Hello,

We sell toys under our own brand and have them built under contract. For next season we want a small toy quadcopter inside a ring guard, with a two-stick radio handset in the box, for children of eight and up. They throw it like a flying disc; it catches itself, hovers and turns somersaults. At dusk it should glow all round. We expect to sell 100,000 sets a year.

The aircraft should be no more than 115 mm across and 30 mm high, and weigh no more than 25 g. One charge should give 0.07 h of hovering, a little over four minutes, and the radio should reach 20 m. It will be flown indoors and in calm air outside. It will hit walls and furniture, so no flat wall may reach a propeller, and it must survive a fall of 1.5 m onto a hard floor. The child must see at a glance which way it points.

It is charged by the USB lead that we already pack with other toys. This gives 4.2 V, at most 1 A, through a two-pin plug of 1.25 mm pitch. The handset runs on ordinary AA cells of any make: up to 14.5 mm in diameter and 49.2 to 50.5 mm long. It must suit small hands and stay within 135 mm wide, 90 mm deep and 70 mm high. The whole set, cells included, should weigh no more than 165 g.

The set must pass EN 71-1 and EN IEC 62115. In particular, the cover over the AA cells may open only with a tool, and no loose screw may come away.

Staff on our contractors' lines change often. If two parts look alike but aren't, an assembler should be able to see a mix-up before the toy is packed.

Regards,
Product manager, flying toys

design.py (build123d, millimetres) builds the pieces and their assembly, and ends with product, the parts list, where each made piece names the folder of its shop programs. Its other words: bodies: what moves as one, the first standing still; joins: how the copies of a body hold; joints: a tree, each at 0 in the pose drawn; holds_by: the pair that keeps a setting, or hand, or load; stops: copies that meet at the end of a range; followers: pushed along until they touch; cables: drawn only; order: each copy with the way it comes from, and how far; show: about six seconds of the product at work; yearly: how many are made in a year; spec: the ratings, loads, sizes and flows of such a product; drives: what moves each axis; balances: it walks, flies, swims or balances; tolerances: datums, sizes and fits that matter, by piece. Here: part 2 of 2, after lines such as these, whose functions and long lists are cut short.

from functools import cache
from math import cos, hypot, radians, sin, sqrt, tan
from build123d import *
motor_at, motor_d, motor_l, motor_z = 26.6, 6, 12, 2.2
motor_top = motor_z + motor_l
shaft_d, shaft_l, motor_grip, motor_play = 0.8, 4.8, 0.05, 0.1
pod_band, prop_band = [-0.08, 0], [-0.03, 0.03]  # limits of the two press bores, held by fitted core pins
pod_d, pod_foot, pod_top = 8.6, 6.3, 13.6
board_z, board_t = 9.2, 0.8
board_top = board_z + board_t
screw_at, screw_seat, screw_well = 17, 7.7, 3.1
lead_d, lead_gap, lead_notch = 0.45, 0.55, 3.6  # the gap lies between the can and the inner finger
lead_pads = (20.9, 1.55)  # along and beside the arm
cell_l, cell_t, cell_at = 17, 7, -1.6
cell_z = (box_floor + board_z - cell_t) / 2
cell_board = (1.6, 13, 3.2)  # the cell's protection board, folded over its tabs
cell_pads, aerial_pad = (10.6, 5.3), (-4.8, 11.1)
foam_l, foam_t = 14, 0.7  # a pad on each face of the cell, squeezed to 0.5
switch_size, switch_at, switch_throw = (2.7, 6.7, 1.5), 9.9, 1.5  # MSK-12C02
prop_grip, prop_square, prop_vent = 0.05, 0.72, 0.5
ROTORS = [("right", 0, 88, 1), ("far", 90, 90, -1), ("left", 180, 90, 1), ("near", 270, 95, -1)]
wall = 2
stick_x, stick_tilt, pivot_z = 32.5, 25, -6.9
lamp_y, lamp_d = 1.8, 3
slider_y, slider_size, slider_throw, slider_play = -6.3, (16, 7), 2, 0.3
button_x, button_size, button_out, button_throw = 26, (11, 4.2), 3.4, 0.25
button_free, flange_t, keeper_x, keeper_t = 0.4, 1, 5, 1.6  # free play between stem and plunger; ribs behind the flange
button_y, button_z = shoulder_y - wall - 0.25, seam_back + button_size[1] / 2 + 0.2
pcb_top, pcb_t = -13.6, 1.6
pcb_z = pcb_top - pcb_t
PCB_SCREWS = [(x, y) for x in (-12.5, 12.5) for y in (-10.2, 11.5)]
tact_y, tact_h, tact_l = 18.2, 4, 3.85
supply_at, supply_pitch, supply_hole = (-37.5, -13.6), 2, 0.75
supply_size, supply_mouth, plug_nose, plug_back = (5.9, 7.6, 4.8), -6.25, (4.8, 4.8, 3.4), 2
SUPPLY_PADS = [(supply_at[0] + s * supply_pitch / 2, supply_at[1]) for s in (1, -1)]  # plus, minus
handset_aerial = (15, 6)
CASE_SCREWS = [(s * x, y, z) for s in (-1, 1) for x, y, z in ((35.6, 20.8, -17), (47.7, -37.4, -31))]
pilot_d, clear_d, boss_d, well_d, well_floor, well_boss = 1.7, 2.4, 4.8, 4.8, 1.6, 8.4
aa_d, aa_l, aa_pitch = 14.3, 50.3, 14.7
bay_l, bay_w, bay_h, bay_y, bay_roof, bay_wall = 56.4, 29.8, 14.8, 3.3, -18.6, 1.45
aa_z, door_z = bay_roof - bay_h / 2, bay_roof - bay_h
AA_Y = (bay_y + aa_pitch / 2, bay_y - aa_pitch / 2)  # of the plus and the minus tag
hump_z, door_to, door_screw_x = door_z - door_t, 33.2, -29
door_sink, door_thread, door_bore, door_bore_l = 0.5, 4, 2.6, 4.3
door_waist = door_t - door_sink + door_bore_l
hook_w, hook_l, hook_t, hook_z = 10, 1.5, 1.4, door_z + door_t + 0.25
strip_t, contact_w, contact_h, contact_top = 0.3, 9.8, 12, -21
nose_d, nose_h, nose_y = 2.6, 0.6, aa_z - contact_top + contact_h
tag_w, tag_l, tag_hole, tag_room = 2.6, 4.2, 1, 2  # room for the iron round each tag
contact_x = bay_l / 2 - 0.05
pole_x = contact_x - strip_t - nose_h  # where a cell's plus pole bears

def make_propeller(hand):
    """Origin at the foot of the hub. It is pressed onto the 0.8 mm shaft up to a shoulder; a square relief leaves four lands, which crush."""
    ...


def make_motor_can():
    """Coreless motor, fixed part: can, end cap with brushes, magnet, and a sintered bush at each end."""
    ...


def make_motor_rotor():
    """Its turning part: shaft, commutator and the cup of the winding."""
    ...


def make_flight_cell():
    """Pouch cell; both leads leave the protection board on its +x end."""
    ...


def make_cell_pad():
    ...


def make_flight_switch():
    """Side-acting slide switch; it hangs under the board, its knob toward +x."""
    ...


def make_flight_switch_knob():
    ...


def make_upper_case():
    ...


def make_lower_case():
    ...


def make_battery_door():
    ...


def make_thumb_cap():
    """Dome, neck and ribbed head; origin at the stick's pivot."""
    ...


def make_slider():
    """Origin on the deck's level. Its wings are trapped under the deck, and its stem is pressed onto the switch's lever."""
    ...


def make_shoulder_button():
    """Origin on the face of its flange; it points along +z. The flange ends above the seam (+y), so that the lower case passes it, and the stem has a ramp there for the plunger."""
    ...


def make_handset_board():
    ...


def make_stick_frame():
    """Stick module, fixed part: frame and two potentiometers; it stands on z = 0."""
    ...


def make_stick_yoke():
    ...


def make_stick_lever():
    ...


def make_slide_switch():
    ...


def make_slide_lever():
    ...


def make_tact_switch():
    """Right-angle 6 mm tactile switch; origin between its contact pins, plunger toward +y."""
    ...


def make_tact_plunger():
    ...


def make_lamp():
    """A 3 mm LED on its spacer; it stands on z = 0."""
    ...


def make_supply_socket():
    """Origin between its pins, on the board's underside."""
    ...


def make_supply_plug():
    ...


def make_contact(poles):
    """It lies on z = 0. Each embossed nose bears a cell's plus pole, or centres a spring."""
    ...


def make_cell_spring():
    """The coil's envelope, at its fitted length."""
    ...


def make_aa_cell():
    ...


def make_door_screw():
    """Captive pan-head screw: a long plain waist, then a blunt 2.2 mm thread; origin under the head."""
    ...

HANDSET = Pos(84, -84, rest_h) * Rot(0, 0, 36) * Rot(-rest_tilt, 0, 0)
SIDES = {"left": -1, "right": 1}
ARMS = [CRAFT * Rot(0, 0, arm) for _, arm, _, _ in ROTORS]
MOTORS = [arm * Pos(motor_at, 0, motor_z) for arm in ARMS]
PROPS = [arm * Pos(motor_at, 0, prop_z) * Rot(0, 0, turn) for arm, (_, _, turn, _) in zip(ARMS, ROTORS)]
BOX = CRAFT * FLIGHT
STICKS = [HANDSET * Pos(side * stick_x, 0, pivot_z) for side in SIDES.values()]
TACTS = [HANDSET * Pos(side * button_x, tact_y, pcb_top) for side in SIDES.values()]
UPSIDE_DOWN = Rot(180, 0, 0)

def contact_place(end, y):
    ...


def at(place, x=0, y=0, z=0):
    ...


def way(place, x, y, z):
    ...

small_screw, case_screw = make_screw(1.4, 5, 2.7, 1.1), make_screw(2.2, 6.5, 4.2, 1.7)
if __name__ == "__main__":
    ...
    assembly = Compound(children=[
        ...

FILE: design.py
        BOX * Pos(switch_at, 0, board_z) * make_flight_switch(),  # Flight switch-1
        BOX * Pos(switch_at, -switch_throw / 2, board_z) * make_flight_switch_knob(),  # Flight switch knob-1
        BOX * Pos(cell_at, 0, cell_z) * make_flight_cell(),  # Flight cell-1
        *[BOX * Pos(cell_at, 0, z) * make_cell_pad() for z in (cell_z + cell_t, cell_z - foam_t)],  # Cell pad
        *[place * make_motor_can() for place in MOTORS],  # Motor can
        *[place * make_motor_rotor() for place in MOTORS],  # Motor rotor
        PROPS[0] * make_propeller(1),  # White propeller anticlockwise-1
        PROPS[1] * make_propeller(-1),  # White propeller clockwise-1
        PROPS[2] * make_propeller(1),  # Black propeller anticlockwise-1
        PROPS[3] * make_propeller(-1),  # Black propeller clockwise-1
        *[arm * Pos(screw_at, 0, screw_seat) * UPSIDE_DOWN * small_screw for arm in ARMS],  # Shell screw
        HANDSET * make_lower_case(),  # Lower case-1
        HANDSET * make_upper_case(),  # Upper case-1
        HANDSET * make_battery_door(),  # Battery door-1
        HANDSET * Pos(0, 0, pcb_z) * make_handset_board(),  # Handset board-1
        STICKS[0] * Pos(0, 0, pcb_top - pivot_z) * make_stick_frame(),  # Left stick frame-1
        STICKS[0] * make_stick_yoke(),  # Left stick yoke-1
        STICKS[0] * make_stick_lever(),  # Left stick lever-1
        STICKS[1] * Pos(0, 0, pcb_top - pivot_z) * make_stick_frame(),  # Right stick frame-1
        STICKS[1] * make_stick_yoke(),  # Right stick yoke-1
        STICKS[1] * make_stick_lever(),  # Right stick lever-1
        *[stick * make_thumb_cap() for stick in STICKS],  # Thumb cap
        HANDSET * Pos(0, slider_y, pcb_top) * make_slide_switch(),  # Slide switch-1
        HANDSET * Pos(-slider_throw / 2, slider_y, pcb_top) * make_slide_lever(),  # Slide switch lever-1
        HANDSET * Pos(-slider_throw / 2, slider_y, 0) * make_slider(),  # Slider-1
        HANDSET * Pos(0, lamp_y, pcb_top) * make_lamp(),  # Lamp-1
        HANDSET * Pos(*supply_at, pcb_z) * make_supply_socket(),  # Supply socket-1
        HANDSET * Pos(*supply_at, pcb_z) * make_supply_plug(),  # Supply plug-1
        *[place * make_tact_switch() for place in TACTS],  # Tact switch
        *[place * Pos(0, 0, tact_h) * Rot(-90, 0, 0) * make_tact_plunger() for place in TACTS],  # Tact plunger
        *[HANDSET * Pos(side * button_x, button_y, button_z) * Rot(-90, 0, 0) * make_shoulder_button() for side in SIDES.values()],  # Shoulder button
        *[contact_place(-1, y) * make_contact(1) for y in AA_Y],  # End contact
        contact_place(1, bay_y) * make_contact(2),  # Bridge contact-1
        contact_place(1, AA_Y[0]) * Pos(0, nose_y, strip_t) * make_cell_spring(),  # Cell spring-1
        contact_place(-1, AA_Y[1]) * Pos(0, nose_y, strip_t) * make_cell_spring(),  # Cell spring-2
        *[HANDSET * Pos(end * (aa_l - pole_x), y, aa_z) * Rot(0, -90 * end, 0) * make_aa_cell() for end, y in zip((1, -1), AA_Y)],  # AA cell
        *[HANDSET * Pos(x, y, pcb_z) * UPSIDE_DOWN * case_screw for x, y in PCB_SCREWS],  # Board screw
        *[HANDSET * Pos(x, y, z - well_floor) * UPSIDE_DOWN * case_screw for x, y, z in CASE_SCREWS],  # Case screw
        HANDSET * Pos(door_screw_x, bay_y, hump_z + door_sink) * UPSIDE_DOWN * make_door_screw(),  # Door screw-1
    ])

BLUE, CAP_BLUE, BLACK = "#2492f5 plastic", "#2f7de0 plastic", "#141414 plastic"
MOTOR = "coreless DC motor 6 x 12, 3.7 V 0.9 A, 1.5 ohm, 0.8 mm shaft; two clockwise (red plus, blue minus) and two anticlockwise (white plus, black minus)"
MODULES = {"Left": "two-axis thumb stick module 16 x 16, one axis with a friction brake and one sprung, two 10k potentiometers",
           "Right": "two-axis thumb stick module 16 x 16 with centring spring and two 10k potentiometers"}
STICK_PARTS = {"frame": ("zinc steel", "steel", 3.6), "yoke": ("white plastic", "acetal", 0.3), "lever": ("black plastic", "acetal", 0.3)}
PROPELLERS = ["White propeller anticlockwise-1", "White propeller clockwise-1", "Black propeller anticlockwise-1", "Black propeller clockwise-1"]
UP, DOWN = [0, 0, 1], [0, 0, -1]
FACE, BACK = way(HANDSET, 0, 0, 1), way(HANDSET, 0, 0, -1)


def copies(name, count):
    return [f"{name}-{k + 1}" for k in range(count)]


def moulded(folder, finish, material="ABS"):
    return {"folder": folder, "material": material, "finish": finish}


def bought(name, finish, material, grams):
    return {"bought": name, "finish": finish, "material": material, "grams": grams}


def wire(d, colour, *points):
    """A lead through (place, point, direction), all on the first body."""
    return {"d": d, "finish": f"{colour} plastic", "through": [["frame", at(place, *p), way(place, *along)] for place, p, along in points]}


def motor_lead(arm, side, colour):
    """Round under the can, up behind the inner finger and over the arm's floor to its pad, so that the lower shell slips on and off over it."""
    (x, y), rise, v = lead_pads, motor_at - (motor_d + lead_gap) / 2, side * 0.5
    return wire(lead_d, colour, (arm, (rise + 2.6, v, motor_z), DOWN), (arm, (rise + 1.3, v, 1), (-1, 0, 0)), (arm, (rise, v, motor_z + 0.1), UP), (arm, (rise, v, pod_foot + 0.3), UP),
                (arm, ((rise + x) / 2, side * 1.1, board_z - 1.3), (-1, side * 0.5, 0.2)), (arm, (x, side * y, board_z), UP))


def cell_lead(side, colour):
    """With a loop beside the cell, so that it is soldered before the cell is laid down."""
    u, v = cell_pads[0], side * cell_pads[1]
    return wire(0.7, colour, (BOX, (cell_at + cell_l / 2 + cell_board[0], side * 1.2, 5.2), (1, 0, -1)), (BOX, (u - 0.9, side * 4, 2.2), (0, side, 0)),
                (BOX, (u - 0.9, side * 7.4, 4.4), UP), (BOX, (u - 0.3, v, 7.4), (0.3, 0, 1)), (BOX, (u, v, board_z), UP))


def aerials():
    """Each a quarter wave of insulated wire, 31 mm: one under the aircraft's roof, one under the handset's deck."""
    (x, y), (u, v), high = aerial_pad, handset_aerial, board_top + 3.5
    return [wire(0.45, "white", (BOX, (x, y, board_top), UP), (BOX, (x - 1, y - 2.5, high - 0.5), (-0.5, -1, 0)), (BOX, (-8, 0, high), (0, -1, 0)),
                 (BOX, (0, -8, high), (1, 0, 0)), (BOX, (4, -8, high), (1, 0, 0))),
            wire(0.45, "white", (HANDSET, (u, v, pcb_top), UP), (HANDSET, (u - 6, v, pcb_top + 6), (-1, 0, 0)), (HANDSET, (u - 19, v, pcb_top + 6), (-1, 0, 0)),
                 (HANDSET, (u - 26, v, pcb_top + 1.5), (-1, 0, -1)))]


def supply_lead(y, pad_at, aside, colour):
    """From its tag to the plug, looped through the left grip so that it is plugged in with the case lying open."""
    z, low, back = contact_top + tag_l - tag_w / 2, -22.5, supply_at[1] + supply_mouth - plug_back
    return wire(1, colour, (HANDSET, (-contact_x, y, z), (-1, 0, 0)), (HANDSET, (-32.5 - aside, y - 5, low), (0, -1, 0)), (HANDSET, (-33 - aside, -14, low), (-0.2, -1, -0.2)),
                (HANDSET, (-38.5 - aside, -26, low - 6), (-0.4, -1, -0.2)), (HANDSET, (-40 - aside, -31, low - 2), (0.2, 0, 1)),
                (HANDSET, (pad_at[0], back, pcb_z - supply_size[2] / 2), (0, 1, 0)))


product = {
    "name": "Ring-guard toy quadcopter with handset",
    "yearly": 100000,
    "pieces": {
        # Impact copolymer, dyed and unfilled: its thin walls pass the lamps' light, so that the arms glow all round
        "Lower shell": moulded("lower_shell", BLUE, "PP"),
        "Upper frame": moulded("upper_frame", BLUE, "PP"),
        "Lower ring": moulded("lower_ring", BLUE, "PP"),
        "Flight board": {"folder": "flight_board", "material": "FR4", "finish": "black plastic"},
        "Charge socket": bought("2-pin charge socket, 1.25 mm pitch, 4.2 V 1 A", "nickel", "brass", 0.12),
        "Flight switch": bought("SPDT slide switch MSK-12C02, 12 V 50 mA", "nickel", "steel", 0.06),
        "Flight switch knob": bought("SPDT slide switch MSK-12C02, 12 V 50 mA", "black plastic", "PA6", 0.01),
        "Flight cell": bought("lithium polymer cell 3.7 V 120 mAh 30C with protection board, charged at up to 1C", "aluminium", "lithium polymer", 3.6),
        "Cell pad": {"folder": "cell_pad", "material": "foam", "finish": "black foam"},
        "Motor can": bought(MOTOR, "nickel", "steel", 1.2),
        "Motor rotor": bought(MOTOR, "steel", "steel", 0.25),
        "White propeller anticlockwise": moulded("propeller_anticlockwise", "white plastic", "PA6"),
        "White propeller clockwise": moulded("propeller_clockwise", "white plastic", "PA6"),
        "Black propeller anticlockwise": moulded("propeller_anticlockwise", BLACK, "PA6"),
        "Black propeller clockwise": moulded("propeller_clockwise", BLACK, "PA6"),
        "Shell screw": {"bought": "TAPPING 1.4x5"},
        "Lower case": moulded("lower_case", BLACK),
        "Upper case": moulded("upper_case", BLACK),
        "Battery door": moulded("battery_door", BLACK),
        "Handset board": {"folder": "handset_board", "material": "FR4", "finish": "green plastic"},
        **{f"{side} stick {part}": bought(module, *kind) for side, module in MODULES.items() for part, kind in STICK_PARTS.items()},
        "Thumb cap": moulded("thumb_cap", CAP_BLUE),
        "Slide switch": bought("SPDT slide switch SS-12D07, 30 V 0.5 A", "nickel", "steel", 0.45),
        "Slide switch lever": bought("SPDT slide switch SS-12D07, 30 V 0.5 A", "black plastic", "PA6", 0.07),
        "Slider": moulded("slider", CAP_BLUE),
        "Lamp": bought("green LED 3 mm on a 9 mm spacer, 2 V 5 mA", "#7fe04a plastic", "epoxy", 0.2),
        "Supply socket": bought("JST PH socket S2B-PH-K, 2 pins, side entry, 2 A", "white plastic", "PA6", 0.2),
        "Supply plug": bought("JST PH plug PHR-2 with two crimped leads, 2 A", "white plastic", "PA6", 0.15),
        "Tact switch": bought("right-angle tactile switch 6 x 6, 12 V 50 mA", "black plastic", "PA6", 0.35),
        "Tact plunger": bought("right-angle tactile switch 6 x 6, 12 V 50 mA", "black plastic", "PA6", 0.04),
        "Shoulder button": moulded("shoulder_button", CAP_BLUE),
        "End contact": {"folder": "end_contact", "material": "steel DC01", "finish": "nickel"},
        "Bridge contact": {"folder": "bridge_contact", "material": "steel DC01", "finish": "nickel"},
        "Cell spring": {"folder": "cell_spring", "material": "spring steel", "finish": "nickel"},
        "AA cell": {"bought": "CELL AA", "grams": 23},
        "Board screw": {"bought": "TAPPING 2.2x6.5"},
        "Case screw": {"bought": "TAPPING 2.2x6.5"},
        "Door screw": {**bought("captive pan-head thread-forming screw ST2.2 x 9.5, thread 4 long", "zinc steel", "steel", 0.25),
                       "threads": [{"male": True, "d": 2.2, "pitch": -0.8, "from": [0, 0, -door_waist], "to": [0, 0, -door_waist - door_thread]}]},
    },
    "bodies": {
        "frame": ["Upper frame-1"],
        **{f"{name} rotor": [f"Motor rotor-{k + 1}", PROPELLERS[k]] for k, (name, *_) in enumerate(ROTORS)},
        "flight switch knob": ["Flight switch knob-1"],
        **{f"{side} yoke": [f"{side.title()} stick yoke-1"] for side in SIDES},
        **{f"{side} stick": [f"{side.title()} stick lever-1", f"Thumb cap-{k + 1}"] for k, side in enumerate(SIDES)},
        **{f"{side} button": [f"Shoulder button-{k + 1}"] for k, side in enumerate(SIDES)},
        **{f"{side} plunger": [f"Tact plunger-{k + 1}"] for k, side in enumerate(SIDES)},
        "slider": ["Slider-1", "Slide switch lever-1"],
    },
    "joins": [
        ["Lower ring-1", "Upper frame-1", "weld"],  # ultrasonic, a shear joint on each tenon
        ["Cell pad-1", "Flight board-1", "glue"],  # self-adhesive
        *[[foam, "Flight cell-1", "glue"] for foam in copies("Cell pad", 2)],
        *[[can, "Upper frame-1", "press"] for can in copies("Motor can", 4)],
        *[[prop, rotor, "press"] for prop, rotor in zip(PROPELLERS, copies("Motor rotor", 4))],
        *[[part, "Flight board-1", "solder"] for part in ("Charge socket-1", "Flight switch-1")],
        *[[part, "Handset board-1", "solder"] for part in ("Left stick frame-1", "Right stick frame-1", *copies("Tact switch", 2), "Slide switch-1", "Lamp-1", "Supply socket-1")],
        ["Supply plug-1", "Supply socket-1", "press"],
        ["Slider-1", "Slide switch lever-1", "press"],
        *[[cap, f"{side} stick lever-1", "press"] for cap, side in zip(copies("Thumb cap", 2), MODULES)],
        ["Cell spring-1", "Bridge contact-1", "solder"],
        ["Cell spring-2", "End contact-2", "solder"],
        *[[contact, "Lower case-1", "press"] for contact in (*copies("End contact", 2), "Bridge contact-1")],  # by their barbs
    ],
    "tolerances": {
        "Upper frame": {"features": [{"at": at(Rot(0, 0, arm), motor_at, 0, motor_top - 1), "d": motor_d - motor_grip, "size": pod_band} for _, arm, _, _ in ROTORS]},
        **{prop.removesuffix("-1"): {"features": [{"at": [0, 0, shaft_l / 2], "d": shaft_d - prop_grip, "size": prop_band}]} for prop in PROPELLERS},
    },
    "joints": [
        *[{"name": f"{name} rotor", "type": "hinge", "on": "frame", "moves": f"{name} rotor", "at": at(place, 0, 0, motor_l / 2), "axis": UP} for (name, *_), place in zip(ROTORS, MOTORS)],
        {"name": "flight power", "type": "slide", "on": "frame", "moves": "flight switch knob", "at": at(BOX, switch_at, 0, board_z - switch_size[2] / 2), "axis": way(BOX, 0, 1, 0), "range": [0, switch_throw],
         "holds_by": ["Flight switch knob-1", "Flight switch-1"]},
        *[{"name": name, "type": "hinge", "on": "frame", "moves": f"{side} yoke", "at": at(stick), "axis": way(stick, -1, 0, 0), "range": [-stick_tilt, stick_tilt], "holds_by": holder}
          for name, side, stick, holder in zip(("throttle", "pitch"), SIDES, STICKS, (["Left stick yoke-1", "Left stick frame-1"], "hand"))],
        *[{"name": name, "type": "hinge", "on": f"{side} yoke", "moves": f"{side} stick", "at": at(stick), "axis": way(stick, 0, 1, 0), "range": [-stick_tilt, stick_tilt], "holds_by": "hand"}
          for name, side, stick in zip(("yaw", "roll"), SIDES, STICKS)],
        *[{"name": f"{side} button", "type": "slide", "on": "frame", "moves": f"{side} button", "at": at(HANDSET, sign * button_x, button_y + wall / 2, button_z), "axis": way(HANDSET, 0, -1, 0),
           "range": [0, button_free + button_throw], "holds_by": "hand"} for side, sign in SIDES.items()],
        *[{"name": f"{side} plunger", "type": "slide", "on": "frame", "moves": f"{side} plunger", "at": at(place, 0, 2, tact_h), "axis": way(place, 0, -1, 0), "range": [0, button_throw]}
          for side, place in zip(SIDES, TACTS)],
        {"name": "handset power", "type": "slide", "on": "frame", "moves": "slider", "at": at(HANDSET, 0, slider_y, pcb_top + 3), "axis": way(HANDSET, 1, 0, 0), "range": [0, slider_throw],
         "holds_by": ["Slide switch lever-1", "Slide switch-1"]},
    ],
    "stops": [{"joint": joint, "at": end, "between": [cap, "Upper case-1"]}
              for cap, joints in zip(copies("Thumb cap", 2), (("throttle", "yaw"), ("pitch", "roll"))) for joint in joints for end in (-stick_tilt, stick_tilt)],
    "followers": [{"joint": f"{side} plunger", "between": [f"Tact plunger-{k + 1}", f"Shoulder button-{k + 1}"], "toward": -1} for k, side in enumerate(SIDES)],  # the switch's dome returns both
    # Direct drive: 1.5 ohm, 0.47 mN m/A, 0.15 A idle; 0.9 mN m stalled. Estimates, with 0.21 ohm in cell and shunt and a tenth of the lift lost on arms and spokes:
    #   at half charge and full throttle the cell sags to 3.0 V, and each rotor takes 0.86 A at 33,000 rpm and 0.33 mN m and lifts 9 g, in all 1.55 times the aircraft's 21 g.
    #   It hovers at 26,500 rpm and 1.6 A, for four minutes.
    "drives": [{"joint": f"{name} rotor", "by": [f"Motor can-{k + 1}", f"Motor rotor-{k + 1}"], "rated": 0.00033, "peak": 0.0009, "speed": 198000} for k, (name, *_) in enumerate(ROTORS)],
    "balances": True,
    # Aircraft: VBAT, 3.7 V from the cell by the red and black lead, 1.6 A in hover and 3.5 A at full power; the cell gives 3.6 A for good, and twice that in the spurt of a start.
    #   Motors 1 to 4 hang on VBAT by their two leads (M1 to M4) and are switched low-side by Q1 to Q4, 0.86 A each. Motors and cell are soldered, as in all of this class.
    #   The processor reads the cell's current on the shunt R6, through the amplifier U5 (0.5 V an ampere): it holds it to 3.6 A, and cuts all gates when a blocked rotor draws more than its throttle asks.
    #   VSW, behind the flight switch, feeds only the regulator; with it open, pull-downs hold all four gates off.
    #   3.0 V from U4, 40 mA: processor, gyroscope and accelerometer (I2C), radio (SPI) and amplifier. Two white and two blue LEDs hang on VBAT, switched by Q5.
    #   The 4.2 V charger is in the USB cable. From the charge socket's plus, R7 (5.1 ohm, fusible) and the P-channel transistor Q6 lead to the cell; R8 (1 Mohm) pulls Q6's gate to minus.
    #   The PNP transistor Q7, its emitter and base across R7 and its collector on that gate, throttles Q6 at 0.6 V or less: at most 0.118 A.
    # Handset: 3 V down to 2.3 V from two AA cells by the red and black lead and a keyed plug, through a 0.5 A resettable fuse beside the socket and the slide switch:
    #   processor (from 1.8 V), radio (from 2.2 V) and lamp 35 mA, buzzer 45 mA.
    #   The four potentiometers and the two tactile switches are soldered into the board and go to inputs of the processor.
    "cables": [
        *[motor_lead(arm, side, colour) for arm, (*_, hand) in zip(ARMS, ROTORS) for side, colour in zip((1, -1), ("white", "black") if hand > 0 else ("red", "blue"))],
        cell_lead(1, "red"), cell_lead(-1, "black"), *aerials(),
        *[supply_lead(*lead) for lead in zip(AA_Y, SUPPLY_PADS, (1.5, 0), ("red", "black"))],
    ],
    "order": [
        # The aircraft is built on its back. The ring is welded before the gyroscope is there; the motors' leads are soldered in the open, and the cell's after them.
        {"put": ["Upper frame-1"]},
        {"put": ["Lower ring-1"], "from": DOWN, "travel": 20},
        {"group": "flight board", "steps": [
            {"put": ["Flight board-1"]},
            {"put": ["Charge socket-1"], "from": UP, "travel": 10},
            {"put": ["Flight switch-1", "Flight switch knob-1"], "from": DOWN, "travel": 10}]},
        {"put": ["@flight board"], "from": DOWN, "travel": 15},
        *[{"put": [f"Motor can-{k}", f"Motor rotor-{k}"], "from": DOWN, "travel": 20} for k in (1, 2, 3, 4)],
        {"put": ["Cell pad-1"], "from": DOWN, "travel": 15},
        {"put": ["Flight cell-1"], "from": DOWN, "travel": 15},
        {"put": ["Cell pad-2"], "from": DOWN, "travel": 10},
        {"put": ["Lower shell-1"], "from": DOWN, "travel": 15},
        {"put": copies("Shell screw", 4), "from": DOWN, "travel": 15},
        {"put": PROPELLERS, "from": UP, "travel": 15},
        {"put": ["Upper case-1"], "from": FACE, "travel": 10},  # the handset is built on its deck
        {"put": copies("Shoulder button", 2), "from": BACK, "travel": 40},
        {"group": "handset board", "steps": [
            {"put": ["Handset board-1"]},
            *[{"put": [f"{side} stick {part}-1" for part in STICK_PARTS], "from": FACE, "travel": 15} for side in MODULES],
            *[{"put": [f"Tact switch-{k}", f"Tact plunger-{k}"], "from": FACE, "travel": 15} for k in (1, 2)],
            {"put": ["Slide switch-1", "Slide switch lever-1"], "from": FACE, "travel": 20},
            {"put": ["Lamp-1"], "from": FACE, "travel": 20},
            {"put": ["Supply socket-1"], "from": BACK, "travel": 10},
            {"put": ["Slider-1"], "from": FACE, "travel": 20},
            {"put": copies("Thumb cap", 2), "from": FACE, "travel": 20}]},
        {"put": ["@handset board"], "from": BACK, "travel": 55},
        {"put": copies("Board screw", 4), "from": BACK, "travel": 25},
        {"group": "lower case", "steps": [
            {"put": ["Lower case-1"]},
            {"group": "bridge", "steps": [{"put": ["Bridge contact-1"]}, {"put": ["Cell spring-1"], "from": way(HANDSET, -1, 0, 0), "travel": 10}]},
            {"group": "minus end", "steps": [{"put": ["End contact-2"]}, {"put": ["Cell spring-2"], "from": way(HANDSET, 1, 0, 0), "travel": 10}]},
            *[{"put": [contact], "from": BACK, "travel": 30} for contact in ("@bridge", "@minus end", "End contact-1")]]},
        {"put": ["Supply plug-1"], "from": way(HANDSET, 0, -1, 0), "travel": 6},
        {"put": ["@lower case"], "from": BACK, "travel": 40},
        {"put": copies("Case screw", 4), "from": BACK, "travel": 35},
        {"put": copies("AA cell", 2), "from": BACK, "travel": 30},  # by hand each goes in minus end first, against its spring
        {"put": ["Battery door-1"], "path": [way(HANDSET, -hook_l - 0.1, 0, 0), way(HANDSET, 0, 0, -20)]},
        {"put": ["Door screw-1"], "from": BACK, "travel": 20},  # it threads its way through the door, and then hangs in it by its waist
    ],
    "show": [
        {"move": {"flight power": switch_throw, "handset power": slider_throw}, "seconds": 0.5},
        {"light": True, "seconds": 0.3},
        {"move": {"throttle": -stick_tilt}, "seconds": 0.4},
        *[{"move": {**sticks, **{f"{name} rotor": hand * 360 * turns for name, _, _, hand in ROTORS}}, "seconds": 1, "steady": True} for turns, sticks in (
            (2, {"throttle": stick_tilt}), (5, {"throttle": 8, "pitch": 20}), (8, {"pitch": 0, "roll": 20, "yaw": -20}),
            (11, {"roll": -20, "yaw": 20, "right button": button_free + button_throw}), (13, {"roll": 0, "yaw": 0, "throttle": 0, "right button": 0}))],
    ],
    # Dropped on edge between two posts, the guard gives 5 to 9 mm and strains 5 to 5.5% from 0.85 m, and 6.5 to 7.5% from 1.5 m; its PP copolymer yields at about 9%.
    "spec": {"grams": 147, "volts": 3.7, "watts": 5.4, "run_hours": 0.07},
}
